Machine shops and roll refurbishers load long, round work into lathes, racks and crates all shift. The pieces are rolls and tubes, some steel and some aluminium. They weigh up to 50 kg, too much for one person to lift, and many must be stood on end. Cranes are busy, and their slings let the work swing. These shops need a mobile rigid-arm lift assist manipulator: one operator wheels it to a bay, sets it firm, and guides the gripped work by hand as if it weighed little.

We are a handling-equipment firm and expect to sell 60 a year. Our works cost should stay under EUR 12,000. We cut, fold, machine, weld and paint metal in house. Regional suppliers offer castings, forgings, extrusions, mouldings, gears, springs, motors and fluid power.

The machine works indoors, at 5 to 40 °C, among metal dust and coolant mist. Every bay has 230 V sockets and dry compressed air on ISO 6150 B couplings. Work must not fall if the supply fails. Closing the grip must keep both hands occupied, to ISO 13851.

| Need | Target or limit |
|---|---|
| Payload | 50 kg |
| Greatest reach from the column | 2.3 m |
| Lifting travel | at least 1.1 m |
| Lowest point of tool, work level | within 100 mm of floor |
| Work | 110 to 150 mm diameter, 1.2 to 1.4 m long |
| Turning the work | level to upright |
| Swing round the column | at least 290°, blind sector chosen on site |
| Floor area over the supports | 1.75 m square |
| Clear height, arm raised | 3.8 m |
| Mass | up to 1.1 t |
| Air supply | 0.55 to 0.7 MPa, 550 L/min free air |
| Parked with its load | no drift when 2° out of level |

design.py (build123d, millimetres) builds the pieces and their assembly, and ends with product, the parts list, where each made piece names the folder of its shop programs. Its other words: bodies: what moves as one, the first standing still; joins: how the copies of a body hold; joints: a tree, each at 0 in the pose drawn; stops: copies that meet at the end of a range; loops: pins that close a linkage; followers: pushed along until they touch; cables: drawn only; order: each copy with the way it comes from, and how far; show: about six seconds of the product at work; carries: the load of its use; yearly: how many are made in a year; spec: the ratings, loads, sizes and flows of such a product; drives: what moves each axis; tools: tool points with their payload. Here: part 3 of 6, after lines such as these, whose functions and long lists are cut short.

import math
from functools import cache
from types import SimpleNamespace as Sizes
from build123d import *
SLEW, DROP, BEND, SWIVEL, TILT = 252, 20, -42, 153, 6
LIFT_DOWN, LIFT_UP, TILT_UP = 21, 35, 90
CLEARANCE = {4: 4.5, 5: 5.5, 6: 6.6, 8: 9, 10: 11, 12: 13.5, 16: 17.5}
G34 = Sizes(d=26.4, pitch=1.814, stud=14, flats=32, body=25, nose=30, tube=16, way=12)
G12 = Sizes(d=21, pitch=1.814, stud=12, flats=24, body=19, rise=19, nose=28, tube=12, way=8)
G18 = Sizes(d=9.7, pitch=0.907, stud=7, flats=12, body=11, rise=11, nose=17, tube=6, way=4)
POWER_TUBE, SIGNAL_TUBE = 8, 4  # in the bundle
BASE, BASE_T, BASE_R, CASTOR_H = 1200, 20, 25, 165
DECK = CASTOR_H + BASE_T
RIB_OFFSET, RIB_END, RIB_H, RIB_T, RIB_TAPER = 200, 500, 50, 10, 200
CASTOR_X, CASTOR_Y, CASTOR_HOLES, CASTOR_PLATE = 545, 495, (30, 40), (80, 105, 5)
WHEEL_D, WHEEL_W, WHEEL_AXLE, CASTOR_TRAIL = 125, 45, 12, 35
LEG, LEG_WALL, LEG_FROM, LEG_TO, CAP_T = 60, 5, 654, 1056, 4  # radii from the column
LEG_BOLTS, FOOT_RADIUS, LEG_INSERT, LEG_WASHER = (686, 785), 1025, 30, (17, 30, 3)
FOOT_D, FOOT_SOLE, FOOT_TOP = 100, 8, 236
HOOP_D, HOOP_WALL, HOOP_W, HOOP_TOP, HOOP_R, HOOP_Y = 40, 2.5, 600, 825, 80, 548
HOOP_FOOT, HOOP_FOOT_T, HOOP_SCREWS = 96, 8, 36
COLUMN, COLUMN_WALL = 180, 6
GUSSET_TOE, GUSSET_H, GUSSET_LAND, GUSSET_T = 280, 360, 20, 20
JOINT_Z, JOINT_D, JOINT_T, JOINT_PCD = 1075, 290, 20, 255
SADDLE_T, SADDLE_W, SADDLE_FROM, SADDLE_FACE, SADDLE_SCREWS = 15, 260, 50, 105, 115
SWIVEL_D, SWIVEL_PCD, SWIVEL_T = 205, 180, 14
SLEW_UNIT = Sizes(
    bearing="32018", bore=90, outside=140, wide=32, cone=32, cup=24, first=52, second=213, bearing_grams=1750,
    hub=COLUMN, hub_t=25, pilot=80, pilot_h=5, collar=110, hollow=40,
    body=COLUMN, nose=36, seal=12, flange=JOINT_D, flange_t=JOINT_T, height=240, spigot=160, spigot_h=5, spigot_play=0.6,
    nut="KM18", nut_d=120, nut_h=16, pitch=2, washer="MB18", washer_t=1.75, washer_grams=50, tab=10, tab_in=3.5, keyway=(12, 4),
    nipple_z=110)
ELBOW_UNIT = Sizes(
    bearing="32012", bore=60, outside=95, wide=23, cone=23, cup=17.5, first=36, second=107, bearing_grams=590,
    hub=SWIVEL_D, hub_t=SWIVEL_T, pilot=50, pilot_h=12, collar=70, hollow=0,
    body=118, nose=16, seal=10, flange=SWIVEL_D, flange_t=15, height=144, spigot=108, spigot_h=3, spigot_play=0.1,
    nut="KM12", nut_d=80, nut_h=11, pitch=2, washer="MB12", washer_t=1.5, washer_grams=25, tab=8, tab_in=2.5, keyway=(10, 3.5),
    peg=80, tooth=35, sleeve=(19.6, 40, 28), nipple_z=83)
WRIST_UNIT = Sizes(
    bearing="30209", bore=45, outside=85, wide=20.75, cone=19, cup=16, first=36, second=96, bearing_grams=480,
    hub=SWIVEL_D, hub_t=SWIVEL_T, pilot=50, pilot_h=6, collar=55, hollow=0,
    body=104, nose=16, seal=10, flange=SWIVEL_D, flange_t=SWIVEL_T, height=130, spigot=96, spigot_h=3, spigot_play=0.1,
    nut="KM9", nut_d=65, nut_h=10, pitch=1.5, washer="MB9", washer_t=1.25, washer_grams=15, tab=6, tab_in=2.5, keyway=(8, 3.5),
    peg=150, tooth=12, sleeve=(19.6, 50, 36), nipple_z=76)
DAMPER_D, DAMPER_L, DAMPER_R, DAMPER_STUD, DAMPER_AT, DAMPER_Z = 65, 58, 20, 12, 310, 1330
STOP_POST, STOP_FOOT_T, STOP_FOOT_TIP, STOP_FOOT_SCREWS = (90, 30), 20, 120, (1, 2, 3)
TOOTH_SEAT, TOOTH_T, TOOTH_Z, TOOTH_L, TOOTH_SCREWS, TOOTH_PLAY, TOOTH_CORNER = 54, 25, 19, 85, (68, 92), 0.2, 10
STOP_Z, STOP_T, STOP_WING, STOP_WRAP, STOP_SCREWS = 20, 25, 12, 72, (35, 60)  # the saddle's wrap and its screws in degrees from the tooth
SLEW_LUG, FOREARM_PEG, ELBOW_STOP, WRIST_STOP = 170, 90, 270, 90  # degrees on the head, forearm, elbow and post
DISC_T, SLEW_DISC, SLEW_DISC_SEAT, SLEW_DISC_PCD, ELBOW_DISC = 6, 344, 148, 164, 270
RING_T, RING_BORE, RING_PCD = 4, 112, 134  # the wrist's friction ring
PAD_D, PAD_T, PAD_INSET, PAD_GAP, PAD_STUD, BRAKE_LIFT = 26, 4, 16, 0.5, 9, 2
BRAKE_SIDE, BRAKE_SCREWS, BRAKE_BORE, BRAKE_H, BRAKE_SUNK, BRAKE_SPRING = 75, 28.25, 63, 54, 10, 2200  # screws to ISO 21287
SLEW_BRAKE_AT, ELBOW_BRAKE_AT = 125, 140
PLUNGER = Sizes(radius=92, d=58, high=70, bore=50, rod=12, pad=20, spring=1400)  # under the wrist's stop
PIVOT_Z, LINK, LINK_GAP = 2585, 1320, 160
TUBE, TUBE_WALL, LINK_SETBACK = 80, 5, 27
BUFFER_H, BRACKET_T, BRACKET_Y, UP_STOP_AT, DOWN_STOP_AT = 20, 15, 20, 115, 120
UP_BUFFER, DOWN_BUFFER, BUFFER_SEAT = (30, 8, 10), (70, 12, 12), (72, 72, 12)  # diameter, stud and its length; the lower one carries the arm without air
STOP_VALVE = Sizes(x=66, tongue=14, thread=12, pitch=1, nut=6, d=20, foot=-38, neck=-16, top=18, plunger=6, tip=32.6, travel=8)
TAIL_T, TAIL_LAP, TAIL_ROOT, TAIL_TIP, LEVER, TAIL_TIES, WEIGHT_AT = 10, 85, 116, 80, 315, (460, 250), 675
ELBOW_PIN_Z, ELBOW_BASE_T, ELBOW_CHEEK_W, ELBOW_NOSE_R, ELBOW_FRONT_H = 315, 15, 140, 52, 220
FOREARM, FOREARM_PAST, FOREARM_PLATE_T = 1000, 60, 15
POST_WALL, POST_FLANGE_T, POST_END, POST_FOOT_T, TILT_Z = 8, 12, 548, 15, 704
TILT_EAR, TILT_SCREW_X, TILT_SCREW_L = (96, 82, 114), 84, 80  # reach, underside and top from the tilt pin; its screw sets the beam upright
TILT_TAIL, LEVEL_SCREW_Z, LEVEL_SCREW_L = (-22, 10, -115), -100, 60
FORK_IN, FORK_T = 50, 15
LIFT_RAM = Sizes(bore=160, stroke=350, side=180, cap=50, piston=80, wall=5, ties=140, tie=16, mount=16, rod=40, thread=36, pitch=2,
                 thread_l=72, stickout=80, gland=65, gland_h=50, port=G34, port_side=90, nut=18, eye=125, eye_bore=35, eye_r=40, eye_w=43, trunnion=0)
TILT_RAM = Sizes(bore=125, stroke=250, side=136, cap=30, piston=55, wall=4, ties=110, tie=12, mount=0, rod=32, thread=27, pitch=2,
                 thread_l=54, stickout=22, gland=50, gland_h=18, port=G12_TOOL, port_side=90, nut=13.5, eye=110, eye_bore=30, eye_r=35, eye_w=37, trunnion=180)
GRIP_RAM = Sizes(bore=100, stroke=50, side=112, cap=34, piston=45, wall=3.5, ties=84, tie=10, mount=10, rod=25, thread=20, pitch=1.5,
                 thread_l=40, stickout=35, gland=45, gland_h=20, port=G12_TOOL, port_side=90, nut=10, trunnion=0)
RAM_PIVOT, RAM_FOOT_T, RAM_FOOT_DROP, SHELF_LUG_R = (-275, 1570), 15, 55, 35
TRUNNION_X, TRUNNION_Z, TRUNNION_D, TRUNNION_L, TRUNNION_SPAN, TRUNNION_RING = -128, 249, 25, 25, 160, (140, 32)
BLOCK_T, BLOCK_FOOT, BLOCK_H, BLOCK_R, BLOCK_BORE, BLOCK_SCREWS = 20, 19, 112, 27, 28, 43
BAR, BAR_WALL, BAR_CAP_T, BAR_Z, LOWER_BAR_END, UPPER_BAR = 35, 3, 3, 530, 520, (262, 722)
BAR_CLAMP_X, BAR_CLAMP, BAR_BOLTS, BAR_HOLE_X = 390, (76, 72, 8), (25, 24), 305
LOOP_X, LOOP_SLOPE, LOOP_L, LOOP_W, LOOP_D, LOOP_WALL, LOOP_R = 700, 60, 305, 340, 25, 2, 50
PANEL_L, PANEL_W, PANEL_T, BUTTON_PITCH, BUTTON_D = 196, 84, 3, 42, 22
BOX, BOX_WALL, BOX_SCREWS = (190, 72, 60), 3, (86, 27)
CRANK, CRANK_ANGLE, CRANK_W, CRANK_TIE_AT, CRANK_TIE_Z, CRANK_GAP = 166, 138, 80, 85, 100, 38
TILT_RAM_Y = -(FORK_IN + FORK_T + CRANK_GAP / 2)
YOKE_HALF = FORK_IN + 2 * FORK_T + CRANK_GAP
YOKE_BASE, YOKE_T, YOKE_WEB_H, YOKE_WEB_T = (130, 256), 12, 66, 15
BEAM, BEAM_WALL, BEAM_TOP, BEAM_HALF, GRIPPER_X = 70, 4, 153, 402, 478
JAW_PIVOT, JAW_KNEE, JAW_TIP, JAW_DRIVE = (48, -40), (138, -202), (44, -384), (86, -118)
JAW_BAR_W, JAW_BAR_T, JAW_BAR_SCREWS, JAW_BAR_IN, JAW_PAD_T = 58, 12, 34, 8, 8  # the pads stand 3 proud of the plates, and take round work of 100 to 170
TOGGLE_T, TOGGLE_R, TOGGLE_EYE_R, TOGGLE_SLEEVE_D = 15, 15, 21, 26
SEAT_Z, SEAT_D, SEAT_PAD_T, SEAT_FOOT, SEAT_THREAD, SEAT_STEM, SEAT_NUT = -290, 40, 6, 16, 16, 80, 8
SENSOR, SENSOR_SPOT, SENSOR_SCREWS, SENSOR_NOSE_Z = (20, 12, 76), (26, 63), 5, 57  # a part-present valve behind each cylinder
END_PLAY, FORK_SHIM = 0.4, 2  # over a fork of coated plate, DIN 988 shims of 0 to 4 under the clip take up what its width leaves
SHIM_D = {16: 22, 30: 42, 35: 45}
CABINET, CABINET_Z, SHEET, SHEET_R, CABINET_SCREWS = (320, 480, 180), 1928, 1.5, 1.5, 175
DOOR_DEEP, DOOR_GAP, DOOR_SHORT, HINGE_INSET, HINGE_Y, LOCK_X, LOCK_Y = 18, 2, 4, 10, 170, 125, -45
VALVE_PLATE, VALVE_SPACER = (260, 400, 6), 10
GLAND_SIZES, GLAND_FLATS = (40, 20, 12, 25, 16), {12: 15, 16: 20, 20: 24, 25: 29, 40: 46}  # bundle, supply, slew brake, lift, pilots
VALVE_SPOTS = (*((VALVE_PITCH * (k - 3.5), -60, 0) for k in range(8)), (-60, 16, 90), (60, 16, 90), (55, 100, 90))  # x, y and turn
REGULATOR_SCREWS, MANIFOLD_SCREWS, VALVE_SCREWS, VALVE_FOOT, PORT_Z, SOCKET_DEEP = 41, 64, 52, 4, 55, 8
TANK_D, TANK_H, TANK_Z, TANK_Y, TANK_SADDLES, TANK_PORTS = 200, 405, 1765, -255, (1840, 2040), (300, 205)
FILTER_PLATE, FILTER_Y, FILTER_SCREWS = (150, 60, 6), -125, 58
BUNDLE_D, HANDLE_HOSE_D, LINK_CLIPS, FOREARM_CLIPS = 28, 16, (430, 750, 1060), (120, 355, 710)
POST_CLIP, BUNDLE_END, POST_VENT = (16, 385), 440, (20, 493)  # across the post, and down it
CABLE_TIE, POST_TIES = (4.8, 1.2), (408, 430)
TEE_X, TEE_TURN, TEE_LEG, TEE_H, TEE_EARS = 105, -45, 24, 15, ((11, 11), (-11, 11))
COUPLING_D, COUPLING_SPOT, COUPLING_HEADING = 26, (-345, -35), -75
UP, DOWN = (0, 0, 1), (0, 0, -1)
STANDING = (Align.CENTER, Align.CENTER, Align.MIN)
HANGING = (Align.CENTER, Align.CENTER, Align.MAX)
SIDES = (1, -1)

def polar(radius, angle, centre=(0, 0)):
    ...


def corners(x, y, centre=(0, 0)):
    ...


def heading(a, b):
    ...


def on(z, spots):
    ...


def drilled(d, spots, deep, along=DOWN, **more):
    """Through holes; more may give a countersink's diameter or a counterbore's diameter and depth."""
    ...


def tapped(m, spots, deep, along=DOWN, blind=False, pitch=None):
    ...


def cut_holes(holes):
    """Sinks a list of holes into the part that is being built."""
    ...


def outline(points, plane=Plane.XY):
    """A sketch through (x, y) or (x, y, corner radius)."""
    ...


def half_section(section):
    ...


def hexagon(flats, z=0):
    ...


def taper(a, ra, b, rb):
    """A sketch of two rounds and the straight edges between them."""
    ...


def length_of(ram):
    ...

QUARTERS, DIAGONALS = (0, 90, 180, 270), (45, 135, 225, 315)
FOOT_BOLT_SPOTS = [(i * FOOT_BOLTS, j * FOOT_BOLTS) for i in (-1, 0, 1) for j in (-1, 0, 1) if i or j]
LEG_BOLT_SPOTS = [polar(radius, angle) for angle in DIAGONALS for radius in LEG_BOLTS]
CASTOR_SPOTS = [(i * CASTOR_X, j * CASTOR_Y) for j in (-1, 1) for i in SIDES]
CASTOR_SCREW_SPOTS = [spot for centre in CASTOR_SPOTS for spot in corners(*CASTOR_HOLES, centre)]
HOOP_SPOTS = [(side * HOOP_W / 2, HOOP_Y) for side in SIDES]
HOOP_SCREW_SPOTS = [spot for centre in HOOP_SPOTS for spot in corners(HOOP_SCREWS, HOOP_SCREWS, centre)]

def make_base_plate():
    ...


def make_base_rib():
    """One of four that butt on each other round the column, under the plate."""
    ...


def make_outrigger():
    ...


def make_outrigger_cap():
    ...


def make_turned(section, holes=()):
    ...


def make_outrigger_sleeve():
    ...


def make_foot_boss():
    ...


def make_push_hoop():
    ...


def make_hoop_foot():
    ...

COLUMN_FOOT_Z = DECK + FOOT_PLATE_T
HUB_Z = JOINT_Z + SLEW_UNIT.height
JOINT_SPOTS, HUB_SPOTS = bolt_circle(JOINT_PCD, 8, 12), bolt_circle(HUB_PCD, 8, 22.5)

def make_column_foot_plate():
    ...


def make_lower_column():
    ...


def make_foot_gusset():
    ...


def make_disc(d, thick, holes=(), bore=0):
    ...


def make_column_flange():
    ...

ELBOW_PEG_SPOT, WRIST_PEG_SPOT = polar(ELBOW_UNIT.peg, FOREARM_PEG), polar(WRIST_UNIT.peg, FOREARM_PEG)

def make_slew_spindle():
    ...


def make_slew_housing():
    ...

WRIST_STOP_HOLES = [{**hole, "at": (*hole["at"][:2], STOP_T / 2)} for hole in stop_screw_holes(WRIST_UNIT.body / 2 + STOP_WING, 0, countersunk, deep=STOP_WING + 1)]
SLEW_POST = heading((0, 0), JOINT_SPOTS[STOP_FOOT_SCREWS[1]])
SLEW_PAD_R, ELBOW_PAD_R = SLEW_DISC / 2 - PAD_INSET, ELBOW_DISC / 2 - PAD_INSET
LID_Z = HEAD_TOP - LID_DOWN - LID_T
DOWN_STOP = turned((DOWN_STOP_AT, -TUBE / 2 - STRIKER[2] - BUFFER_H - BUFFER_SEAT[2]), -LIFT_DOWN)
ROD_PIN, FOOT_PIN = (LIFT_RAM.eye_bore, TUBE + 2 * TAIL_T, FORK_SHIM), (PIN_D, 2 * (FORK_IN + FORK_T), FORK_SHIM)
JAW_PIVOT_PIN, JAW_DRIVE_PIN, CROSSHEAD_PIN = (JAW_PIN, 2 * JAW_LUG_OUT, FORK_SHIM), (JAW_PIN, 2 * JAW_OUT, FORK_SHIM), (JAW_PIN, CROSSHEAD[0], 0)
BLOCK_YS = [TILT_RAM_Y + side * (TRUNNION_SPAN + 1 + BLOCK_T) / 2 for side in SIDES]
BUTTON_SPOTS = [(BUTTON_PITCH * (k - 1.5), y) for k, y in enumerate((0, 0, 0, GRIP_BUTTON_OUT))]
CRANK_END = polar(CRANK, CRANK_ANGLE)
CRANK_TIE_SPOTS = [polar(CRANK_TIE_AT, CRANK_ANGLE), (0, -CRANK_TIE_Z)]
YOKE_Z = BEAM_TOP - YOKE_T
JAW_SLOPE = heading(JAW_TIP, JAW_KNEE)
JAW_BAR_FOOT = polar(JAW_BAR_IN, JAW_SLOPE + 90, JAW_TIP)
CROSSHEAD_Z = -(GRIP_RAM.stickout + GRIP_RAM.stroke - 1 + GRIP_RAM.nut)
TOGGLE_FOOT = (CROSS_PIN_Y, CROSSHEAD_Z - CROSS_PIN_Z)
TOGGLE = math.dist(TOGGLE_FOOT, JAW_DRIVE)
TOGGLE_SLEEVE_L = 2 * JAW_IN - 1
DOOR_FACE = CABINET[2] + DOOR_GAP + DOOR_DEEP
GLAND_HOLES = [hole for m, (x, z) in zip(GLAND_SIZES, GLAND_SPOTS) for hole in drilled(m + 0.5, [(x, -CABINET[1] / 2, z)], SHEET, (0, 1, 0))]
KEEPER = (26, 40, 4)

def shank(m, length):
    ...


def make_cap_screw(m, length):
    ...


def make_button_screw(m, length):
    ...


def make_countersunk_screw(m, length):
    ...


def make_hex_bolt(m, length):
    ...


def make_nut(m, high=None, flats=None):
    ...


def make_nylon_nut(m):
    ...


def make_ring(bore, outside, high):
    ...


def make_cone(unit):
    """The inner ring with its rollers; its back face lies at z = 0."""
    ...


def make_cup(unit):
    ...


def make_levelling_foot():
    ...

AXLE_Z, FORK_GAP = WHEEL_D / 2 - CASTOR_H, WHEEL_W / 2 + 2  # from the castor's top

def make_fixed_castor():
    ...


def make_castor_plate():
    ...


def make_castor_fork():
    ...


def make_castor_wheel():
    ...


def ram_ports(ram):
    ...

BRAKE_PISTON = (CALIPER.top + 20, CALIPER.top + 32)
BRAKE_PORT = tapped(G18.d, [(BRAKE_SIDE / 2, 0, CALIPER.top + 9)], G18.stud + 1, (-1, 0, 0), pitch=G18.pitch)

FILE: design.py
def make_brake_plunger():
    (low, high), piston = BRAKE_PISTON, BRAKE_BORE - 0.1
    return make_turned([(0, BRAKE_LIFT), (PAD_D, BRAKE_LIFT, 1), (PAD_D, low), (piston, low), (piston, high), (0, high)])


def make_backing_pad():
    """Lining on a steel back, whose stud has a socket for the key."""
    with BuildPart() as pad:
        revolve(half_section([*shank(10, PAD_STUD), (PAD_D, 0), (PAD_D, PAD_T, 0.5), (0, PAD_T)]), Axis.Z)
        extrude(hexagon(5, -PAD_STUD), 5, mode=Mode.SUBTRACT)
    return pad.part


PLUNGER_REACH = WRIST_UNIT.height - 2 * SWIVEL_T - RING_T  # from the flange that it stands on to the ring
PLUNGER_PORT = tapped(G18.d, [(PLUNGER.d / 2, 0, PLUNGER.high - 12)], G18.stud + 1, (-1, 0, 0), pitch=G18.pitch)


def make_plunger_body():
    p = PLUNGER
    with BuildPart() as body:
        revolve(half_section([*shank(10, 12), (p.d, 0, 1), (p.d, p.high, 1), (p.rod + 0.1, p.high), (p.rod + 0.1, 32), (p.bore, 32), (p.bore, 18), (0, 18)]), Axis.Z)
        cut_holes(PLUNGER_PORT)
    return body.part


def make_plunger_rod():
    p, top = PLUNGER, PLUNGER_REACH - BRAKE_LIFT
    return make_turned([(0, 18), (p.bore - 0.1, 18), (p.bore - 0.1, 28), (p.rod, 28), (p.rod, top - 8), (p.pad, top - 8), (p.pad, top), (0, top)])


# ---------------------------------------------------------------- bought: air supply and valves; their bodies are plain blocks with their ports

def make_elbow_fitting(g):
    """Its stud points to -z, its tube socket to +x."""
    with BuildPart() as fitting:
        revolve(half_section([*shank(g.d, g.stud), (g.body, 0), (g.body, g.rise + g.body / 2 + 1, 3), (0, g.rise + g.body / 2 + 1)]), Axis.Z)
        extrude(hexagon(g.flats), 5)
        with Locations(Plane.YZ * Pos(0, g.rise)):
            Cylinder(g.body / 2 - 0.5, g.nose, align=STANDING)
        cut_holes(drilled(g.tube + 0.2, [(g.nose, 0, g.rise)], g.nose - g.body / 2, (-1, 0, 0)) + drilled(g.way, [(g.nose, 0, g.rise)], g.nose, (-1, 0, 0))
                  + drilled(g.way + 1, [(0, 0, -g.stud)], g.stud + g.rise + g.way / 2 + 0.5, UP))
    return fitting.part


def sockets(tube, spots, along=DOWN):
    """Push-in sockets for a tube of that diameter."""
    return drilled(tube + 0.2, spots, SOCKET_DEEP, along, tube=tube)


def pipe_port(g, spot, along=DOWN):
    return tapped(g.d, [spot], g.stud + 2, along, pitch=g.pitch)[0]


def signal_socket(g):
    return sockets(SIGNAL_TUBE, [(0, 0, g.top)])[0]


def make_signal_fitting(g):
    """An elbow with a socket for a signal tube in its top."""
    with BuildPart() as fitting:
        add(make_elbow_fitting(g))
        with Locations((0, 0, g.top)):
            Cylinder(5, g.top - g.rise - g.body / 2, align=HANGING)
        cut_holes([signal_socket(g)])
    return fitting.part


LIFT_SOCKET = sockets(G34.tube, [(0, 0, G34.nose)])[0]


def make_straight_fitting(g):
    with BuildPart() as fitting:
        revolve(half_section([*shank(g.d, g.stud), (g.body, 0), (g.body, g.nose, 2), (0, g.nose)]), Axis.Z)
        extrude(hexagon(g.flats), 8)
        cut_holes([LIFT_SOCKET])
        Hole(g.way / 2)
    return fitting.part


# The lift cylinder's two holding valves and its load sensing valve are screwed into its port and into each other, with no tube between
BLOCKING_D, BLOCKING_H, RUPTURE_L = 44, 64, 50
BLOCKING_INLET, RUPTURE_INLET = pipe_port(G34, (36, 0, 34), (-1, 0, 0)), pipe_port(G34, (0, 0, RUPTURE_L))
BLOCKING_PILOT, BLOCKING_GAUGE = sockets(SIGNAL_TUBE, [(0, -14, BLOCKING_H)])[0], pipe_port(G18, (0, 8, BLOCKING_H))


def make_blocking_valve():
    """Its bleed button lies opposite the inlet."""
    with BuildPart() as valve:
        revolve(half_section([*shank(G34.d, G34.stud), (G34.flats, 0), (G34.flats, 8), (BLOCKING_D, 8, 2), (BLOCKING_D, BLOCKING_H, 2), (0, BLOCKING_H)]), Axis.Z)
        with Locations(Plane(BLOCKING_INLET["at"], z_dir=BLOCKING_INLET["along"])):
            Cylinder(18, 30, align=STANDING)
            Cylinder(4, BLOCKING_INLET["at"][0] + BLOCKING_D / 2 + 6, align=STANDING)
        cut_holes([BLOCKING_INLET, BLOCKING_PILOT, BLOCKING_GAUGE])
    return valve.part


def make_rupture_valve():
    with BuildPart() as valve:
        revolve(half_section([*shank(G34.d, G34.stud), (0, 0)]), Axis.Z)
        extrude(hexagon(G34.flats + 4), RUPTURE_L)
        cut_holes([RUPTURE_INLET])
        Hole(G34.way / 2)
    return valve.part


SENSING_D, SENSING_H, SENSING_REACH, SENSING_Z = 22, 34, 16, 20
SENSING_INLET, SENSING_OUTLET = (sockets(SIGNAL_TUBE, [(side * SENSING_REACH, 0, SENSING_Z)], (-side, 0, 0))[0] for side in (-1, 1))


def make_load_sensing_valve():
    """A banjo, which reads the pressure through its stud; the screw on top sets its threshold."""
    with BuildPart() as valve:
        revolve(half_section([*shank(G18.d, G18.stud), (G18.body, 0), (G18.body, 6), (SENSING_D, 6, 1), (SENSING_D, SENSING_H, 2), (8, SENSING_H), (8, SENSING_H + 8, 1), (0, SENSING_H + 8)]), Axis.Z)
        extrude(hexagon(G18.flats), 6)
        with Locations(Plane.YZ * Pos(0, SENSING_Z)):
            Cylinder(5, 2 * SENSING_REACH)
        cut_holes([SENSING_INLET, SENSING_OUTLET])
    return valve.part


STOP_VALVE_INLET, STOP_VALVE_OUTLET = sockets(SIGNAL_TUBE, [(0, side * 5, STOP_VALVE.foot) for side in (-1, 1)], UP)
STOP_PISTON = (8, 6, 10)  # diameter, underside and top


def make_lower_stop_valve():
    v, (bore, low, high) = STOP_VALVE, STOP_PISTON
    return make_turned([(0, v.foot), (v.d, v.foot, 1), (v.d, v.neck, 1), (v.thread, v.neck), (v.thread, v.top, 0.6), (v.plunger + 0.1, v.top), (v.plunger + 0.1, high),
                        (bore, high), (bore, low - v.travel), (0, low - v.travel)], [STOP_VALVE_INLET, STOP_VALVE_OUTLET])


def make_lower_stop_plunger():
    v, (bore, low, high) = STOP_VALVE, STOP_PISTON
    return make_turned([(0, low), (bore - 0.1, low), (bore - 0.1, high), (v.plunger, high), (v.plunger, v.tip, 2), (0, v.tip)])


SHUT_OFF = 40
SHUT_OFF_INLET = pipe_port(G12, (0, 0, SHUT_OFF))


def make_shut_off_valve():
    """Its knob stands along x, and takes a padlock when it is shut."""
    with BuildPart() as valve:
        revolve(half_section([*shank(G12.d, G12.stud), (0, 0)]), Axis.Z)
        Box(SHUT_OFF, SHUT_OFF, SHUT_OFF, align=STANDING)
        with Locations(Plane((SHUT_OFF / 2, 0, SHUT_OFF / 2), x_dir=UP, z_dir=(1, 0, 0))):
            Cylinder(16, 8, align=STANDING)
            Box(30, 8, 24, align=STANDING)
        cut_holes([SHUT_OFF_INLET] + drilled(7, [(SHUT_OFF / 2 + 16, 4, SHUT_OFF / 2)], 8, (0, -1, 0)))
        Cylinder(G12.way / 2, 2 * SHUT_OFF, mode=Mode.SUBTRACT)
    return valve.part


TANK_BRACKET_Y = -TANK_Y - SADDLE_FACE
TANK_PORT_HOLES = (tapped(G12.d, [(0, -TANK_D / 2 - 12, z) for z in TANK_PORTS], 17, (0, 1, 0), pitch=G12.pitch)
                   + tapped(G12.d, [(-TANK_D / 2 - 12, 0, TANK_PORTS[0])], 17, (1, 0, 0), pitch=G12.pitch))


def make_air_receiver():
    """With its two brackets, port bosses and drain cock."""
    with BuildPart() as tank:
        for inset, mode in ((0, Mode.ADD), (3, Mode.SUBTRACT)):
            r, low, high = TANK_D / 2 - inset, inset, TANK_H - inset
            revolve(outline([(0, low), (50, low + 4, 150), (r, low + 18, 20), (r, high - 18, 20), (50, high - 4, 150), (0, high)], Plane.XZ), Axis.Z, mode=mode)
        with Locations((0, 0, 1)):
            Cylinder(14, 12, align=HANGING)
        for z in TANK_SADDLES:
            with Locations((0, TANK_BRACKET_Y, z - TANK_Z)):
                Box(SADDLE_W - 4, 5, 30, align=(Align.CENTER, Align.MAX, Align.CENTER))
                Box(30, TANK_BRACKET_Y - TANK_D / 2 + 2, 30, align=(Align.CENTER, Align.MAX, Align.CENTER))
            cut_holes(drilled(CLEARANCE[8], [(side * SADDLE_SCREWS, TANK_BRACKET_Y, z - TANK_Z) for side in SIDES], 5, (0, -1, 0)))
        for hole in TANK_PORT_HOLES:
            with Locations(Plane(hole["at"], z_dir=hole["along"])):
                Cylinder(16, 14, align=STANDING)
        cut_holes(TANK_PORT_HOLES)
    return tank.part


FILTER_W, FILTER_OUT, FILTER_BOWLS = 132, 32, (-36, 36)
FILTER_PORTS = [hole for side in SIDES for hole in tapped(G12.d, [(side * FILTER_W / 2, -12, FILTER_OUT)], 15, (-side, 0, 0), pitch=G12.pitch)]


def make_filter_head():
    """Filter regulator and mist separator on one bracket; own y is up, z = 0 lies on the plate."""
    with BuildPart() as head:
        with Locations((0, 6, 0)):
            Box(FILTER_W, 44, 4, align=STANDING)
        with Locations((0, -12, 0)):
            Box(FILTER_W, 40, 2 * FILTER_OUT - 4, align=STANDING)
        with Locations(Plane((FILTER_BOWLS[0], 8, FILTER_OUT), z_dir=(0, 1, 0))):
            Cylinder(16, 26, align=STANDING)
        with Locations((FILTER_BOWLS[0], -12, 2 * FILTER_OUT - 4)):
            Cylinder(19, 14, align=STANDING)
        cut_holes(FILTER_PORTS + drilled(CLEARANCE[6], [(side * FILTER_SCREWS, 18, 4) for side in SIDES], 4))
    return head.part


def make_filter_bowl():
    return make_turned([(0, 0), (50, 0), (50, 82), (40, 100), (14, 106), (14, 120), (0, 120)])


def add_ports(ports, base):
    for hole in ports.values():
        with Locations(hole["at"]):
            Cylinder(hole["tube"] / 2 + 3, PORT_Z - base, align=HANGING)
    cut_holes(ports.values())


def valve_ports(**tubes):
    """Named sockets in a row along a valve."""
    return {name: sockets(tube, [(0, 36 - 72 * k / (len(tubes) - 1), PORT_Z)])[0] for k, (name, tube) in enumerate(tubes.items())}


def named_ports(**ports):
    return {name: sockets(tube, [(x, y, PORT_Z)])[0] for name, (tube, x, y) in ports.items()}


REGULATOR_PORTS = named_ports(inlet=(G18.tube, 26, 0), outlet=(G18.tube, -26, 0))
BOOSTER_PORTS = named_ports(inlet=(G12.tube, -23, 0), outlet=(G34.tube, 23, 0), pilot=(G18.tube, 0, 0))
MANIFOLD_PORTS = named_ports(inlet=(G12.tube, 46, 0), booster=(G12.tube, -46, 0), empty=(G18.tube, -27, 7.5), loaded=(G18.tube, -9, 7.5), handle=(G18.tube, 9, 7.5), latch=(SIGNAL_TUBE, 27, 7.5),
                             grip=(POWER_TUBE, -27, -7.5), tilt=(POWER_TUBE, -9, -7.5), brake=(G18.tube, 9, -7.5), signal=(SIGNAL_TUBE, 27, -7.5))
SELECTOR_PORTS = valve_ports(empty=G18.tube, loaded=G18.tube, outlet=G18.tube, latch=SIGNAL_TUBE, release=SIGNAL_TUBE)
LATCH_PORTS = valve_ports(inlet=SIGNAL_TUBE, set=SIGNAL_TUBE, reset=SIGNAL_TUBE, outlet=SIGNAL_TUBE, second_outlet=SIGNAL_TUBE)
INTERLOCK_PORTS = valve_ports(release_through=SIGNAL_TUBE, outlet=SIGNAL_TUBE, unloaded_through=SIGNAL_TUBE, unloaded=SIGNAL_TUBE, release=SIGNAL_TUBE)
HOLD_PORTS = valve_ports(latch=SIGNAL_TUBE, outlet=SIGNAL_TUBE, buttons=SIGNAL_TUBE)
RESTRICTOR_PORTS = valve_ports(outlet=G12.tube, inlet=G12.tube)
GRIP_PORTS = valve_ports(inlet=POWER_TUBE, release=SIGNAL_TUBE, shut=POWER_TUBE, grip=SIGNAL_TUBE, open=POWER_TUBE, gauge=SIGNAL_TUBE)
TILT_PORTS = valve_ports(inlet=POWER_TUBE, lift=SIGNAL_TUBE, lower=SIGNAL_TUBE, up=POWER_TUBE, down=POWER_TUBE)
BRAKE_PORTS = valve_ports(inlet=G18.tube, free=SIGNAL_TUBE, arm=G18.tube, slew=G18.tube)
LOWERING_PORTS = named_ports(inlet=(G34.tube, 0, 34), through=(SIGNAL_TUBE, 0, 9), release=(SIGNAL_TUBE, 0, -9), outlet=(G34.tube, 0, -34))
CLAMP_PORTS = valve_ports(sense=SIGNAL_TUBE, inlet=SIGNAL_TUBE, outlet=SIGNAL_TUBE)
SUPPLY_PORTS = valve_ports(inlet=G18.tube, outlet=G18.tube)


def make_regulator(piloted=False):
    with BuildPart() as regulator:
        Box(2 * REGULATOR_SCREWS + 12, 50, VALVE_FOOT, align=STANDING)
        Box(70, 50, 45, align=STANDING)
        add_ports(BOOSTER_PORTS if piloted else REGULATOR_PORTS, 45)
        if not piloted:
            Cylinder(15, 100, align=STANDING)
            with Locations((0, 42, 28)):
                Cylinder(21, 20, align=STANDING)
        cut_holes(drilled(CLEARANCE[5], [(side * REGULATOR_SCREWS, 0, VALVE_FOOT) for side in SIDES], VALVE_FOOT))
    return regulator.part


def make_manifold():
    with BuildPart() as manifold:
        Box(2 * MANIFOLD_SCREWS + 12, 30, VALVE_FOOT, align=STANDING)
        Box(116, 30, 40, align=STANDING)
        add_ports(MANIFOLD_PORTS, 40)
        cut_holes(drilled(CLEARANCE[5], [(side * MANIFOLD_SCREWS, 0, VALVE_FOOT) for side in SIDES], VALVE_FOOT))
    return manifold.part


def make_pilot_valve(ports):
    with BuildPart() as valve:
        Box(28, 2 * VALVE_SCREWS + 12, VALVE_FOOT, align=STANDING)
        Box(28, 92, 42, align=STANDING)
        add_ports(ports, 42)
        cut_holes(drilled(CLEARANCE[5], [(0, side * VALVE_SCREWS, VALVE_FOOT) for side in SIDES], VALVE_FOOT))
    return valve.part


# The feed, the right gripper and the left
TEE_PORTS = [sockets(POWER_TUBE, [(*polar(TEE_LEG, angle), TEE_H / 2)], (*polar(-1, angle), 0))[0] for angle in (0, 90, 180)]


def make_tee():
    with BuildPart() as tee:
        with Locations(Plane.YZ * Pos(0, TEE_H / 2)):
            Cylinder(7, 2 * TEE_LEG)
        with Locations(Plane((0, 0, TEE_H / 2), z_dir=(0, 1, 0))):
            Cylinder(6.8, TEE_LEG, align=STANDING)
        with Locations(*TEE_EARS):
            Cylinder(5.5, TEE_H, align=STANDING)
        cut_holes(TEE_PORTS + drilled(CLEARANCE[4], on(TEE_H, TEE_EARS), TEE_H))
    return tee.part


SENSOR_THREADS = tapped(4, [(side * SENSOR_SCREWS, 0, 0) for side in SIDES], 10, UP)
SENSOR_PORTS = sockets(SIGNAL_TUBE, [(-side * SENSOR_SCREWS, 0, SENSOR[2]) for side in SIDES])


def make_part_present_valve():
    """Its nose lies against the barrel where the piston's magnet ends its stroke."""
    with BuildPart() as valve:
        Box(*SENSOR, align=STANDING)
        with Locations((0, 0, SENSOR_NOSE_Z)):
            Box(6, 14, 24, align=(Align.CENTER, Align.MAX, Align.CENTER))
        cut_holes(SENSOR_THREADS + SENSOR_PORTS)
    return valve.part


def make_silencer():
    with BuildPart() as silencer:
        revolve(half_section([*shank(G34.d, G34.stud), (27, 0), (27, 9), (18, 38, 1), (8, 38), (8, 50, 1), (0, 50)]), Axis.Z)
        extrude(hexagon(G34.flats), 9)
    return silencer.part


def make_safety_valve():
    with BuildPart() as valve:
        revolve(half_section([*shank(G12.d, G12.stud), (22, 0), (22, 46, 2), (8, 46), (8, 54), (0, 54)]), Axis.Z)
        extrude(hexagon(G12.flats), 10)
    return valve.part

def make_supply_coupling():
    """With an ISO 6150 B plug; the hose enters at z = 0."""
    with BuildPart() as coupling:
        extrude(hexagon(COUPLING_D), 42)
        revolve(half_section([(0, 42), (12, 42), (12, 50), (9.5, 51), (9.5, 55), (12, 56), (12, 59), (8, 61), (8, 66), (0, 66)]), Axis.Z)
        cut_holes(sockets(G12.tube, [(0, 0, 0)], UP))
    return coupling.part


CLIP_RISE, CLIP_SIDE = BUNDLE_D / 2 + 2, 24


def make_hose_clip():
    """Its screw stands at the origin, and the hose runs along x."""
    with BuildPart() as clip:
        with BuildSketch(Plane.YZ):
            with Locations((CLIP_SIDE / 2 - 4, 1)):
                Rectangle(CLIP_SIDE + 8, 2)
            with Locations((CLIP_SIDE, CLIP_RISE + 0.5)):
                Circle(CLIP_RISE + 0.3)
                Circle(BUNDLE_D / 2 + 0.5, mode=Mode.SUBTRACT)
        extrude(amount=8, both=True)
        cut_holes(drilled(CLEARANCE[5], [(0, 0, 2)], 2))
    return clip.part


BUNDLE_ON_POST = (POST_CLIP[0] - CLIP_SIDE, -TUBE / 2 - CLIP_RISE - 0.5)


def make_cable_tie():
    """Round the post and the bundle."""
    (wide, thick), corner = CABLE_TIE, TUBE / 2 - 2 * POST_WALL
    with BuildPart() as tie:
        with BuildSketch():
            for out, mode in ((thick, Mode.ADD), (0, Mode.SUBTRACT)):
                RectangleRounded(TUBE + 2 * out, TUBE + 2 * out, 2 * POST_WALL + out, mode=mode)
                for side in SIDES:
                    add(taper((side * corner, -corner), 2 * POST_WALL + out, BUNDLE_ON_POST, BUNDLE_D / 2 + 0.3 + out), mode=mode)
            with Locations((TUBE / 2 + thick / 2, 0)):
                Rectangle(6, 8, align=(Align.MIN, Align.CENTER))
        extrude(amount=wide / 2, both=True)
    return tie.part


def make_gland(m, bore):
    with BuildPart() as gland:
        revolve(half_section([*shank(m, 10), (m + 2, 0), (m + 2, 0.4 * m + 12, 3), (0, 0.4 * m + 12)]), Axis.Z)
        extrude(hexagon(GLAND_FLATS[m]), 5)
        Hole(bore / 2)
    return gland.part


BOX_THREADS = tapped(5, on(0, corners(*BOX_SCREWS)), 12)
BOX_INLET_Z = -BOX[2] + 14


def make_button_box():
    """Open toward +z, with a grommeted hole in one end and one side; a spare hole vents the buttons."""
    with BuildPart() as box:
        with BuildSketch():
            RectangleRounded(*BOX[:2], 6)
        extrude(amount=-BOX[2])
        fillet(box.edges().group_by(Axis.Z)[0], 3)
        with BuildSketch():
            RectangleRounded(BOX[0] - 2 * BOX_WALL, BOX[1] - 2 * BOX_WALL, 3)
            with Locations(*corners(BOX_SCREWS[0] + 2, BOX_SCREWS[1] + 2)):
                Circle(9, mode=Mode.SUBTRACT)
        extrude(amount=BOX_WALL - BOX[2], mode=Mode.SUBTRACT)
        cut_holes(BOX_THREADS + drilled(HANDLE_HOSE_D + 1, [(-BOX[0] / 2, 0, BOX_INLET_Z)], BOX_WALL, (1, 0, 0)) + drilled(HANDLE_HOSE_D + 1, [(0, -BOX[1] / 2, BOX_INLET_Z)], BOX_WALL, (0, 1, 0)))
    return box.part


BUTTON_L = 40


BUTTON_TOPS = Sizes(plain=[(22, 9), (22, 12, 1), (0, 12)], mushroom=[(22, 9), (22, 16), (40, 16), (40, 24), (26, 30), (0, 31)],
                    shrouded=[(34, 9), (34, 26), (30, 26), (30, 10), (22, 10), (22, 12, 1), (0, 12)])


def make_button(top):
    return make_turned([*shank(BUTTON_D, BUTTON_L), (29, 0), (29, 8), *top])


def make_selector_switch():
    with BuildPart() as switch:
        add(make_button(BUTTON_TOPS.plain))
        with Locations((0, 0, 11)):
            Box(7, 20, 15, align=STANDING)
    return switch.part


HINGE_AXIS = (HINGE_INSET - CABINET[0] / 2, DOOR_FACE - HINGE_INSET)
KNUCKLE = 16


def make_hinge_leaf():
    """The concealed hinge's gooseneck with its pin, about the pin; it ends the door's swing at 90 degrees."""
    wall, neck = SHEET - HINGE_INSET, DOOR_DEEP - HINGE_INSET
    with BuildPart() as leaf:
        extrude(outline([(wall, -16), (wall, -46), (wall + 4, -46), (wall + 4, -21), (neck + 5, -21), (neck + 5, 3), (0, 3), (0, -3), (neck, -3), (neck, -16)]), -KNUCKLE)
        Cylinder(5.5, KNUCKLE, align=HANGING)
        Cylinder(3, KNUCKLE + 0.4, align=STANDING)
        with Locations((0, 0, KNUCKLE + 0.4)):
            Cylinder(4.5, 2, align=STANDING)
    return leaf.part


def make_hinge_knuckle():
    face = HINGE_INSET - SHEET
    with BuildPart() as knuckle:
        with BuildSketch(Plane.XY.offset(0.2)):
            add(outline([(-4, 0), (4, 0), (4, face - 3), (26, face - 3), (26, face), (-4, face)]))
            Circle(5.5)
            Circle(3.05, mode=Mode.SUBTRACT)
        extrude(amount=KNUCKLE)
    return knuckle.part


LOCK_DEEP = DOOR_FACE - CABINET[2]


def make_lock_housing():
    """z = 0 lies on the door's face; the escutcheon stands up along y."""
    with BuildPart() as housing:
        with BuildSketch():
            with Locations((0, 38)):
                RectangleRounded(28, 116, 6)
        extrude(amount=4)
        Cylinder(11, LOCK_DEEP, align=HANGING)
        Hole(7.05)
    return housing.part


LOCK_BACK, LOCK_SQUARE, TONGUE_T = -LOCK_DEEP - KEEPER[2] - 0.6, 8, 3
LOCK_THREAD = tapped(5, [(0, 0, LOCK_BACK - TONGUE_T + 0.3)], 12, UP)


def make_lock_insert():
    with BuildPart() as insert:
        revolve(half_section([(0, LOCK_BACK), (14, LOCK_BACK), (14, 4.1), (18, 4.1), (18, 9, 1), (0, 9)]), Axis.Z)
        with Locations((0, 0, LOCK_BACK)):
            Box(LOCK_SQUARE - 0.1, LOCK_SQUARE - 0.1, TONGUE_T - 0.3, align=HANGING)
        with Locations((0, 0, 9)):
            Box(2, 10, 4, align=HANGING, mode=Mode.SUBTRACT)
        cut_holes(LOCK_THREAD)
    return insert.part


def make_lock_tongue():
    with BuildPart() as tongue:
        with BuildSketch(Plane.XY.offset(LOCK_BACK)):
            SlotCenterPoint((11, 0), (0, 0), 14)
            Rectangle(LOCK_SQUARE, LOCK_SQUARE, mode=Mode.SUBTRACT)
        extrude(amount=-TONGUE_T)
    return tongue.part


# ---------------------------------------------------------------- places

WORLD, FLIP = Location(), Rot(180, 0, 0)


def upright(y, thick):
    """Stands a plate in the xz plane, its middle at y."""
    return Pos(0, y + thick / 2, 0) * Rot(90, 0, 0)


def outward(side, y):
    """Own z points away from the xz plane, from a distance y on that side."""
    return Pos(0, side * y, 0) * Rot(-90 * side, 0, 0)


def seat(hole, proud=0):
    """On a hole's mouth, z pointing out of it."""
    return Location(Plane(Vector(hole["at"]) - Vector(hole["along"]) * proud, z_dir=-Vector(hole["along"])))


def port(hole, nose):
    """On a port, with the fitting's socket pointing along nose."""
    return Location(Plane(hole["at"], x_dir=nose, z_dir=-Vector(hole["along"])))


def spots_at(frame, z, spots, turn=WORLD):
    return [frame * Pos(x, y, z) * turn for x, y in spots]


def aimed(a, b):
    """At a in the xz plane, z pointing to b."""
    return Pos(a[0], 0, a[1]) * Rot(0, 90 - heading(a, b), 0)


def clip_seat(pin):
    return Pos(0, 0, pin[1] + pin[2] + END_PLAY)


LEGS = [Rot(0, 0, angle) * Pos(0, 0, DECK + LEG / 2) for angle in DIAGONALS]
FEET = [Pos(*polar(FOOT_RADIUS, angle), 0) for angle in DIAGONALS]
CASTORS = spots_at(WORLD, CASTOR_H, CASTOR_SPOTS)  # two fixed ones in front, two that swivel under the hoop
WHEELS = [castor * Pos(0, CASTOR_TRAIL * (k > 1), AXLE_Z) * Rot(0, 90, 0) for k, castor in enumerate(CASTORS)]

HEAD = Rot(0, 0, SLEW)
UPPER = HEAD * Pos(0, 0, PIVOT_Z) * Rot(0, DROP, 0)
LOWER = HEAD * Pos(0, 0, PIVOT_Z - LINK_GAP) * Rot(0, DROP, 0)
PIVOTS = [link * Pos(x, 0, 0) for x in (0, LINK) for link in (UPPER, LOWER)]
ELBOW = PIVOTS[2] * Rot(0, -DROP, 0) * Pos(0, 0, -ELBOW_PIN_Z)
FOREARM_FACE = TUBE / 2 + FOREARM_PLATE_T
FORE = ELBOW * Rot(0, 0, BEND) * Pos(0, 0, -ELBOW_UNIT.height - DISC_T - FOREARM_FACE)
POST = FORE * Pos(FOREARM, 0, -FOREARM_FACE - WRIST_UNIT.height) * Rot(0, 0, SWIVEL)
TOOL = POST * Pos(0, 0, -TILT_Z) * Rot(0, TILT, 0)

SLEW_SPINDLE, SLEW_HOUSING = (frame * Pos(0, 0, HUB_Z) * FLIP for frame in (HEAD, WORLD))
ELBOW_SPINDLE, ELBOW_HOUSING = FORE * Pos(0, 0, FOREARM_FACE + DISC_T), ELBOW * Pos(0, 0, -ELBOW_UNIT.height)
WRIST_SPINDLE, WRIST_HOUSING = FORE * Pos(FOREARM, 0, -FOREARM_FACE) * FLIP, POST * Pos(0, 0, WRIST_UNIT.height) * FLIP
SLEW_DISC_Z = HUB_Z - SLEW_UNIT.nose - 5
SLEW_BRAKE_LINE, ELBOW_BRAKE_LINE = HEAD * Rot(0, 0, SLEW_BRAKE_AT) * Pos(0, 0, SLEW_DISC_Z + DISC_T), ELBOW_HOUSING * Rot(0, 0, ELBOW_BRAKE_AT)
BRAKES = [SLEW_BRAKE_LINE * Pos(SLEW_PAD_R, 0, 0), ELBOW_BRAKE_LINE * Pos(ELBOW_PAD_R, 0, 0)]
WRIST_BRAKE = POST * Rot(0, 0, WRIST_STOP) * Pos(PLUNGER.radius, 0, SWIVEL_T)
UP_STOPS = [HEAD * Pos(0, 0, PIVOT_Z) * upright(side * BRACKET_Y, BRACKET_T) for side in SIDES]
DOWN_STOPS = [HEAD * Pos(0, 0, PIVOT_Z - LINK_GAP) * upright(side * BRACKET_Y, BRACKET_T) for side in SIDES]
LID = HEAD * Pos(0, 0, LID_Z)
BUFFER_SEAT_AT = HEAD * Pos(DOWN_STOP[0], 0, DOWN_STOP[1] + PIVOT_Z - LINK_GAP) * Rot(0, LIFT_DOWN, 0)
STOP_VALVE_AT = BUFFER_SEAT_AT * Pos(STOP_VALVE.x, 0, BUFFER_SEAT[2])
SLEW_LUG_AT, STOP_FOOT = HEAD * Rot(0, 0, SLEW_LUG) * Pos(0, 0, DAMPER_Z), Rot(0, 0, SLEW_POST)
DAMPERS = [STOP_FOOT * Pos(DAMPER_AT, 0, DAMPER_Z) * outward(side, STOP_POST[1] / 2) for side in SIDES]
ELBOW_PEG_AT, WRIST_PEG_AT = ELBOW_SPINDLE * Pos(*ELBOW_PEG_SPOT, SWIVEL_T), FORE * Pos(FOREARM, 0, 0) * Pos(*WRIST_PEG_SPOT, -FOREARM_FACE) * FLIP
ELBOW_STOP_AT = ELBOW_HOUSING * Rot(0, 0, ELBOW_STOP) * Pos(TOOTH_SEAT + TOOTH_T / 2, 0, TOOTH_Z)
WRIST_STOP_AT = WRIST_HOUSING * Rot(0, 0, -WRIST_STOP) * Pos(0, 0, STOP_Z)
STOP_SCREWS_AT = [WRIST_STOP_AT * seat(hole) for hole in WRIST_STOP_HOLES]
TILT_SCREW_AT = POST * Pos(TILT_SCREW_X, 0, CRANK_W / 2 + TILT_SCREW_L - TILT_Z)
# The level screw's tip meets the inside of the middle yoke web: with the rim of its point as drawn, and flat when the beam is level.
LEVEL_TIP_SET, POINT_R = CRANK_W / 2 - YOKE_WEB_T, 5.4
LEVEL_TIP = (LEVEL_TIP_SET + (LEVEL_SCREW_Z - POINT_R) * math.sin(math.radians(TILT))) / math.cos(math.radians(TILT))
LEVEL_SCREW_AT, LEVEL_NUT_AT = (POST * Pos(x, 0, LEVEL_SCREW_Z - TILT_Z) * Rot(0, -90, 0) for x in (LEVEL_TIP - LEVEL_SCREW_L, TILT_TAIL[0]))


def bearing_seats(frame, unit):
    return [frame * Pos(0, 0, unit.first), frame * Pos(0, 0, unit.second + unit.wide) * FLIP]


def rod_reach(pivot, pin, ram):
    """From a cylinder's pivot to the shoulder of its rod."""
    return math.dist(pivot, pin) - ram.eye - ram.nut


TAIL_PIN = polar(LEVER, 180 - DROP, (0, PIVOT_Z))
LIFT_FOOT = HEAD * aimed(RAM_PIVOT, TAIL_PIN)
LIFT_CYLINDER = LIFT_FOOT * Pos(0, 0, RAM_FOOT_DROP + RAM_FOOT_T)
LIFT_ROD = LIFT_FOOT * Pos(0, 0, rod_reach(RAM_PIVOT, TAIL_PIN, LIFT_RAM))
TRUNNION, CRANK_SPOT = (TRUNNION_X, -TRUNNION_Z), polar(CRANK, CRANK_ANGLE - TILT, (0, -TILT_Z))
TILT_SWING = POST * Pos(0, TILT_RAM_Y, 0) * aimed(TRUNNION, CRANK_SPOT)
TILT_CYLINDER = TILT_SWING * Pos(0, 0, -TILT_RAM.trunnion)
TILT_ROD = TILT_SWING * Pos(0, 0, rod_reach(TRUNNION, CRANK_SPOT, TILT_RAM))
EYES = [LIFT_FOOT, POST * Pos(0, 0, -TILT_Z)]
BLOCKS = [POST * Pos(TRUNNION_X, 0, -TRUNNION_Z) * upright(y, BLOCK_T) for y in BLOCK_YS]
CLAMP = POST * Pos(0, 0, -TRUNNION_Z) * Location(Plane.YZ)

# Headed pins: z runs from the head toward the clip.
ROD_PIN_AT = UPPER * Pos(-LEVER, 0, 0) * outward(1, ROD_PIN[1] / 2) * FLIP
FOOT_PIN_AT = LIFT_FOOT * outward(-1, FOOT_PIN[1] / 2) * FLIP
TILT_PIN_AT = TOOL * outward(-1, YOKE_HALF) * FLIP
CRANK_PIN_AT = TOOL * Pos(CRANK_END[0], 0, CRANK_END[1]) * outward(-1, YOKE_HALF) * FLIP

HANDLE = POST * Pos(0, 0, -BAR_Z) * Rot(0, 0, 180)
LOOP = HANDLE * Pos(LOOP_X, 0, BAR) * Rot(0, LOOP_SLOPE, 0)
PANELS = [LOOP * Pos(LOOP_L / 2, 0, -PANEL_T / 2) * Rot(0, 0, turn) * Pos(0, (LOOP_W - LOOP_D - PANEL_W) / 2, 0) for turn in (0, 180)]
# Stop, Reset, Lift and Grip on one panel; Grip, Release, Tilt and Brakes on the other. The two Grip buttons lie over 260 apart, edge to edge, as ISO 13851 asks
BUTTONS = spots_at(PANELS[0], PANEL_T, BUTTON_SPOTS) + spots_at(PANELS[1], PANEL_T, BUTTON_SPOTS[::-1])
BAR_CLAMP_AT = HANDLE * Pos(BAR_CLAMP_X, 0, 0)
TEES = [TOOL * Pos(TEE_X, 0, k * TEE_H - BEAM_TOP) * Rot(0, 0, TEE_TURN) for k in (0, 1)]  # opening, shutting

CRANK_YS = [side * y for side in (-1, 1) for y in (YOKE_HALF - FORK_T / 2, FORK_IN + FORK_T / 2)]
CRANK_TIES = [TOOL * Pos(x, 0, z) * outward(side, FORK_IN) for side in (-1, 1) for x, z in CRANK_TIE_SPOTS]
WEB = TOOL * Pos(CRANK_W / 2 - YOKE_WEB_T, 0, YOKE_WEB_H / 2 - YOKE_Z) * Location(Plane.YZ)
GRIPPERS = [TOOL * Rot(0, 0, turn) * Pos(GRIPPER_X, 0, -BEAM_TOP - BEAM) for turn in (180, 0)]  # left, right
GRIP_CYLINDERS = [TOOL * Pos(x, 0, length_of(GRIP_RAM) - BEAM_TOP - BEAM) * Rot(0, 180, 0) for x in (-GRIPPER_X, GRIPPER_X)]
GRIP_RODS = [gripper * Pos(0, 0, CROSSHEAD_Z + GRIP_RAM.nut) * FLIP for gripper in GRIPPERS]
SENSORS = [gripper * Pos(SENSOR_SPOT[0], side * SENSOR_SPOT[1], 0) * Rot(0, 0, 90 - 90 * side) for gripper, side in zip(GRIPPERS, (-1, 1))]
SEATS = [gripper * Pos(0, 0, SEAT_Z) for gripper in GRIPPERS]
JAWS = [gripper * Rot(0, 0, turn) * Location(Plane.YZ) for gripper in GRIPPERS for turn in (0, 180)]
JAW_BAR_MIDDLE = polar(JAW_BAR_SCREWS / 2, JAW_SLOPE, JAW_BAR_FOOT)
JAW_BARS = [jaw * Location(Plane((*JAW_BAR_MIDDLE, 0), x_dir=UP, z_dir=(*polar(1, JAW_SLOPE + 90), 0))) for jaw in JAWS]
TOGGLES = [jaw * Pos(*TOGGLE_FOOT, -TOGGLE_T / 2) * Rot(0, 0, heading(TOGGLE_FOOT, JAW_DRIVE)) for jaw in JAWS]
TOGGLE_BUSHES = [toggle * Pos(x, 0, z) for toggle in TOGGLES for x, z in ((0, 0), *((TOGGLE, side * (TOGGLE_SLEEVE_L - TOGGLE_T) / 2) for side in SIDES))]


def gripper_pins(spot, pin):
    """One for each jaw, with its head outboard."""
    return [gripper * Pos(pin[1] / 2, side * spot[0], spot[1]) * Rot(0, -90, 0) for gripper in GRIPPERS for side in SIDES]


JAW_PINS_AT, DRIVE_PINS_AT, CROSS_PINS_AT = gripper_pins(JAW_PIVOT, JAW_PIVOT_PIN), gripper_pins(JAW_DRIVE, JAW_DRIVE_PIN), gripper_pins(TOGGLE_FOOT, CROSSHEAD_PIN)

CAB = HEAD * Location(Plane((0, SADDLE_FACE, CABINET_Z), x_dir=(-1, 0, 0), z_dir=(0, 1, 0)))
VALVES = CAB * Pos(0, 0, SHEET + VALVE_SPACER + VALVE_PLATE[2])
HINGES = [CAB * Location(Plane((HINGE_AXIS[0], side * HINGE_Y, HINGE_AXIS[1]), x_dir=(1, 0, 0), z_dir=(0, -1, 0))) for side in SIDES]
LOCK = CAB * Pos(LOCK_X, LOCK_Y, DOOR_FACE)
GLANDS = [CAB * seat(hole) for hole in GLAND_HOLES]
SADDLES = [HEAD * Rot(0, 0, turn) * Pos(0, 0, z - SADDLE_T / 2) for turn, heights in ((90, [CABINET_Z + side * CABINET_SCREWS for side in SIDES]), (-90, TANK_SADDLES)) for z in heights]
TANK = HEAD * Pos(0, TANK_Y, TANK_Z)
FILTER_BASE = HEAD * Pos(SADDLE_W / 2, FILTER_Y, TANK_SADDLES[1]) * Location(Plane.YZ)
FILTER = FILTER_BASE * Pos(0, 0, FILTER_PLATE[2])
CLIPS = [LOWER * Pos(x, 0, -TUBE / 2) * FLIP for x in LINK_CLIPS] + [FORE * Pos(x, 0, -TUBE / 2) * Rot(0, 180, 0) for x in FOREARM_CLIPS]
CLIPS.append(POST * Location(Plane((POST_CLIP[0], -TUBE / 2, -POST_CLIP[1]), x_dir=UP, z_dir=(0, -1, 0))))

TANK_FITTINGS = [TANK * port(hole, nose) for hole, nose in zip(TANK_PORT_HOLES, ((-0.5, 0, -0.866), (0.5, 0, -0.866)))]
SHUT_OFF_AT = FILTER * port(FILTER_PORTS[1], UP)
FILTER_FITTINGS = [FILTER * port(FILTER_PORTS[0], (0, -1, 0)), SHUT_OFF_AT * port(SHUT_OFF_INLET, (0, -1, 0))]
SILENCER, BLOCKING_AT = LIFT_CYLINDER * seat(ram_ports(LIFT_RAM)[0]), LIFT_CYLINDER * port(ram_ports(LIFT_RAM)[1], DOWN)
RUPTURE_AT, SENSING_AT = BLOCKING_AT * seat(BLOCKING_INLET), BLOCKING_AT * port(BLOCKING_GAUGE, (1, 0, 0))
LIFT_FITTING = RUPTURE_AT * seat(RUPTURE_INLET)
TILT_CHECKS = [TILT_CYLINDER * port(hole, nose) for hole, nose in zip(ram_ports(TILT_RAM), ((0.866, 0, 0.5), (-0.5, 0, 0.866)))]
COUPLING = Pos(*COUPLING_SPOT, DECK + COUPLING_D / 2) * Rot(0, 0, COUPLING_HEADING) * Rot(0, 90, 0) * Rot(0, 0, 90)
GRIP_CHECKS = [cylinder * port(ram_ports(GRIP_RAM)[0], (side, 0, 0)) for cylinder, side in zip(GRIP_CYLINDERS, (-1, 1))]
GRIP_FITTINGS = [cylinder * port(ram_ports(GRIP_RAM)[1], (0.866 * side, 0, -0.5)) for cylinder, side in zip(GRIP_CYLINDERS, (-1, 1))]
VALVES_AT = [VALVES * Pos(x, y, 0) * Rot(0, 0, turn) for x, y, turn in VALVE_SPOTS]
BRAKE_FITTINGS = [brake * port(BRAKE_PORT[0], UP) for brake in BRAKES] + [WRIST_BRAKE * port(PLUNGER_PORT[0], DOWN)]


if __name__ == "__main__":
    cap_screw, button_screw, countersunk_screw, hex_bolt, nut, nylon_nut, ring = map(
        cache, (make_cap_screw, make_button_screw, make_countersunk_screw, make_hex_bolt, make_nut, make_nylon_nut, make_ring))

    def many(piece, places):
        return [place * piece for place in places]

    def both(frame, y, then=WORLD):
        return [frame * outward(side, y) * then for side in SIDES]

    def shim(place, pin):
        d, grip, thick = pin
        return place * Pos(0, 0, grip) * ring(d + 0.1, SHIM_D[d], thick)

    def gland_nut(k):
        return nut(GLAND_SIZES[k], 5, GLAND_FLATS[GLAND_SIZES[k]])

    assembly = Compound(children=[
        # Base
        Pos(0, 0, CASTOR_H) * make_base_plate(),  # Base plate-1
        *many(make_base_rib(), [Rot(0, 0, angle) * Pos(0, 0, CASTOR_H) * upright(RIB_OFFSET, RIB_T) for angle in QUARTERS]),  # Base rib
        *many(make_fixed_castor(), CASTORS[:2]),  # Fixed castor
        *many(make_castor_plate(), CASTORS[2:]),  # Swivel castor plate
        *many(make_castor_fork(), CASTORS[2:]),  # Swivel castor fork
        *many(make_castor_wheel(), WHEELS[:2]),  # Fixed castor wheel
        *many(make_castor_wheel(), WHEELS[2:]),  # Swivel castor wheel
        *many(cap_screw(10, 20), spots_at(WORLD, CASTOR_H - CASTOR_PLATE[2], CASTOR_SCREW_SPOTS, FLIP)),  # Castor screw
        *many(make_outrigger(), LEGS),  # Outrigger
        *many(make_outrigger_cap(), [leg * Pos(x, 0, 0) * Location(Plane.YZ) for leg in LEGS for x in (LEG_FROM - CAP_T, LEG_TO)]),  # Outrigger cap
        *many(make_outrigger_sleeve(), spots_at(WORLD, DECK, LEG_BOLT_SPOTS)),  # Outrigger sleeve
        *many(make_foot_boss(), [foot * Pos(0, 0, DECK) for foot in FEET]),  # Foot boss
        *many(ring(*LEG_WASHER), spots_at(WORLD, DECK + LEG, LEG_BOLT_SPOTS)),  # Outrigger washer
        *many(cap_screw(16, 80), spots_at(WORLD, DECK + LEG + LEG_WASHER[2], LEG_BOLT_SPOTS)),  # Outrigger screw
        *many(make_levelling_foot(), FEET),  # Levelling foot
        *many(make_disc(FOOT_D, FOOT_SOLE), FEET),  # Foot sole
        *many(nut(20), [foot * Pos(0, 0, DECK) * FLIP for foot in FEET]),  # Foot lock nut
        Pos(0, HOOP_Y, DECK + HOOP_FOOT_T) * make_push_hoop(),  # Push hoop-1
        *many(make_hoop_foot(), spots_at(WORLD, DECK, HOOP_SPOTS)),  # Hoop foot
        *many(cap_screw(8, 20), spots_at(WORLD, DECK + HOOP_FOOT_T, HOOP_SCREW_SPOTS)),  # Hoop screw
        # Fixed column
        Pos(0, 0, DECK) * make_column_foot_plate(),  # Column foot plate-1
        Pos(0, 0, COLUMN_FOOT_Z) * make_lower_column(),  # Lower column-1
        *many(make_foot_gusset(), [Rot(0, 0, angle) * Pos(COLUMN / 2, 0, COLUMN_FOOT_Z) * upright(0, GUSSET_T) for angle in DIAGONALS]),  # Foot gusset
        Pos(0, 0, JOINT_Z - JOINT_T) * make_column_flange(),  # Column flange-1
        *many(cap_screw(16, 40), spots_at(WORLD, COLUMN_FOOT_Z, FOOT_BOLT_SPOTS)),  # Column foot screw
        *many(cap_screw(16, 60), spots_at(WORLD, JOINT_Z + JOINT_T, [spot for k, spot in enumerate(JOINT_SPOTS) if k not in STOP_FOOT_SCREWS])),  # Column joint screw
        *many(nut(16), spots_at(WORLD, JOINT_Z - JOINT_T, JOINT_SPOTS, FLIP)),  # Column joint nut
        # Slew
        SLEW_HOUSING * make_slew_housing(),  # Slew housing-1
        SLEW_SPINDLE * make_slew_spindle(),  # Slew spindle-1
        *many(make_cone(SLEW_UNIT), bearing_seats(SLEW_HOUSING, SLEW_UNIT)),  # Slew bearing cone
        *many(make_cup(SLEW_UNIT), bearing_seats(SLEW_HOUSING, SLEW_UNIT)),  # Slew bearing cup
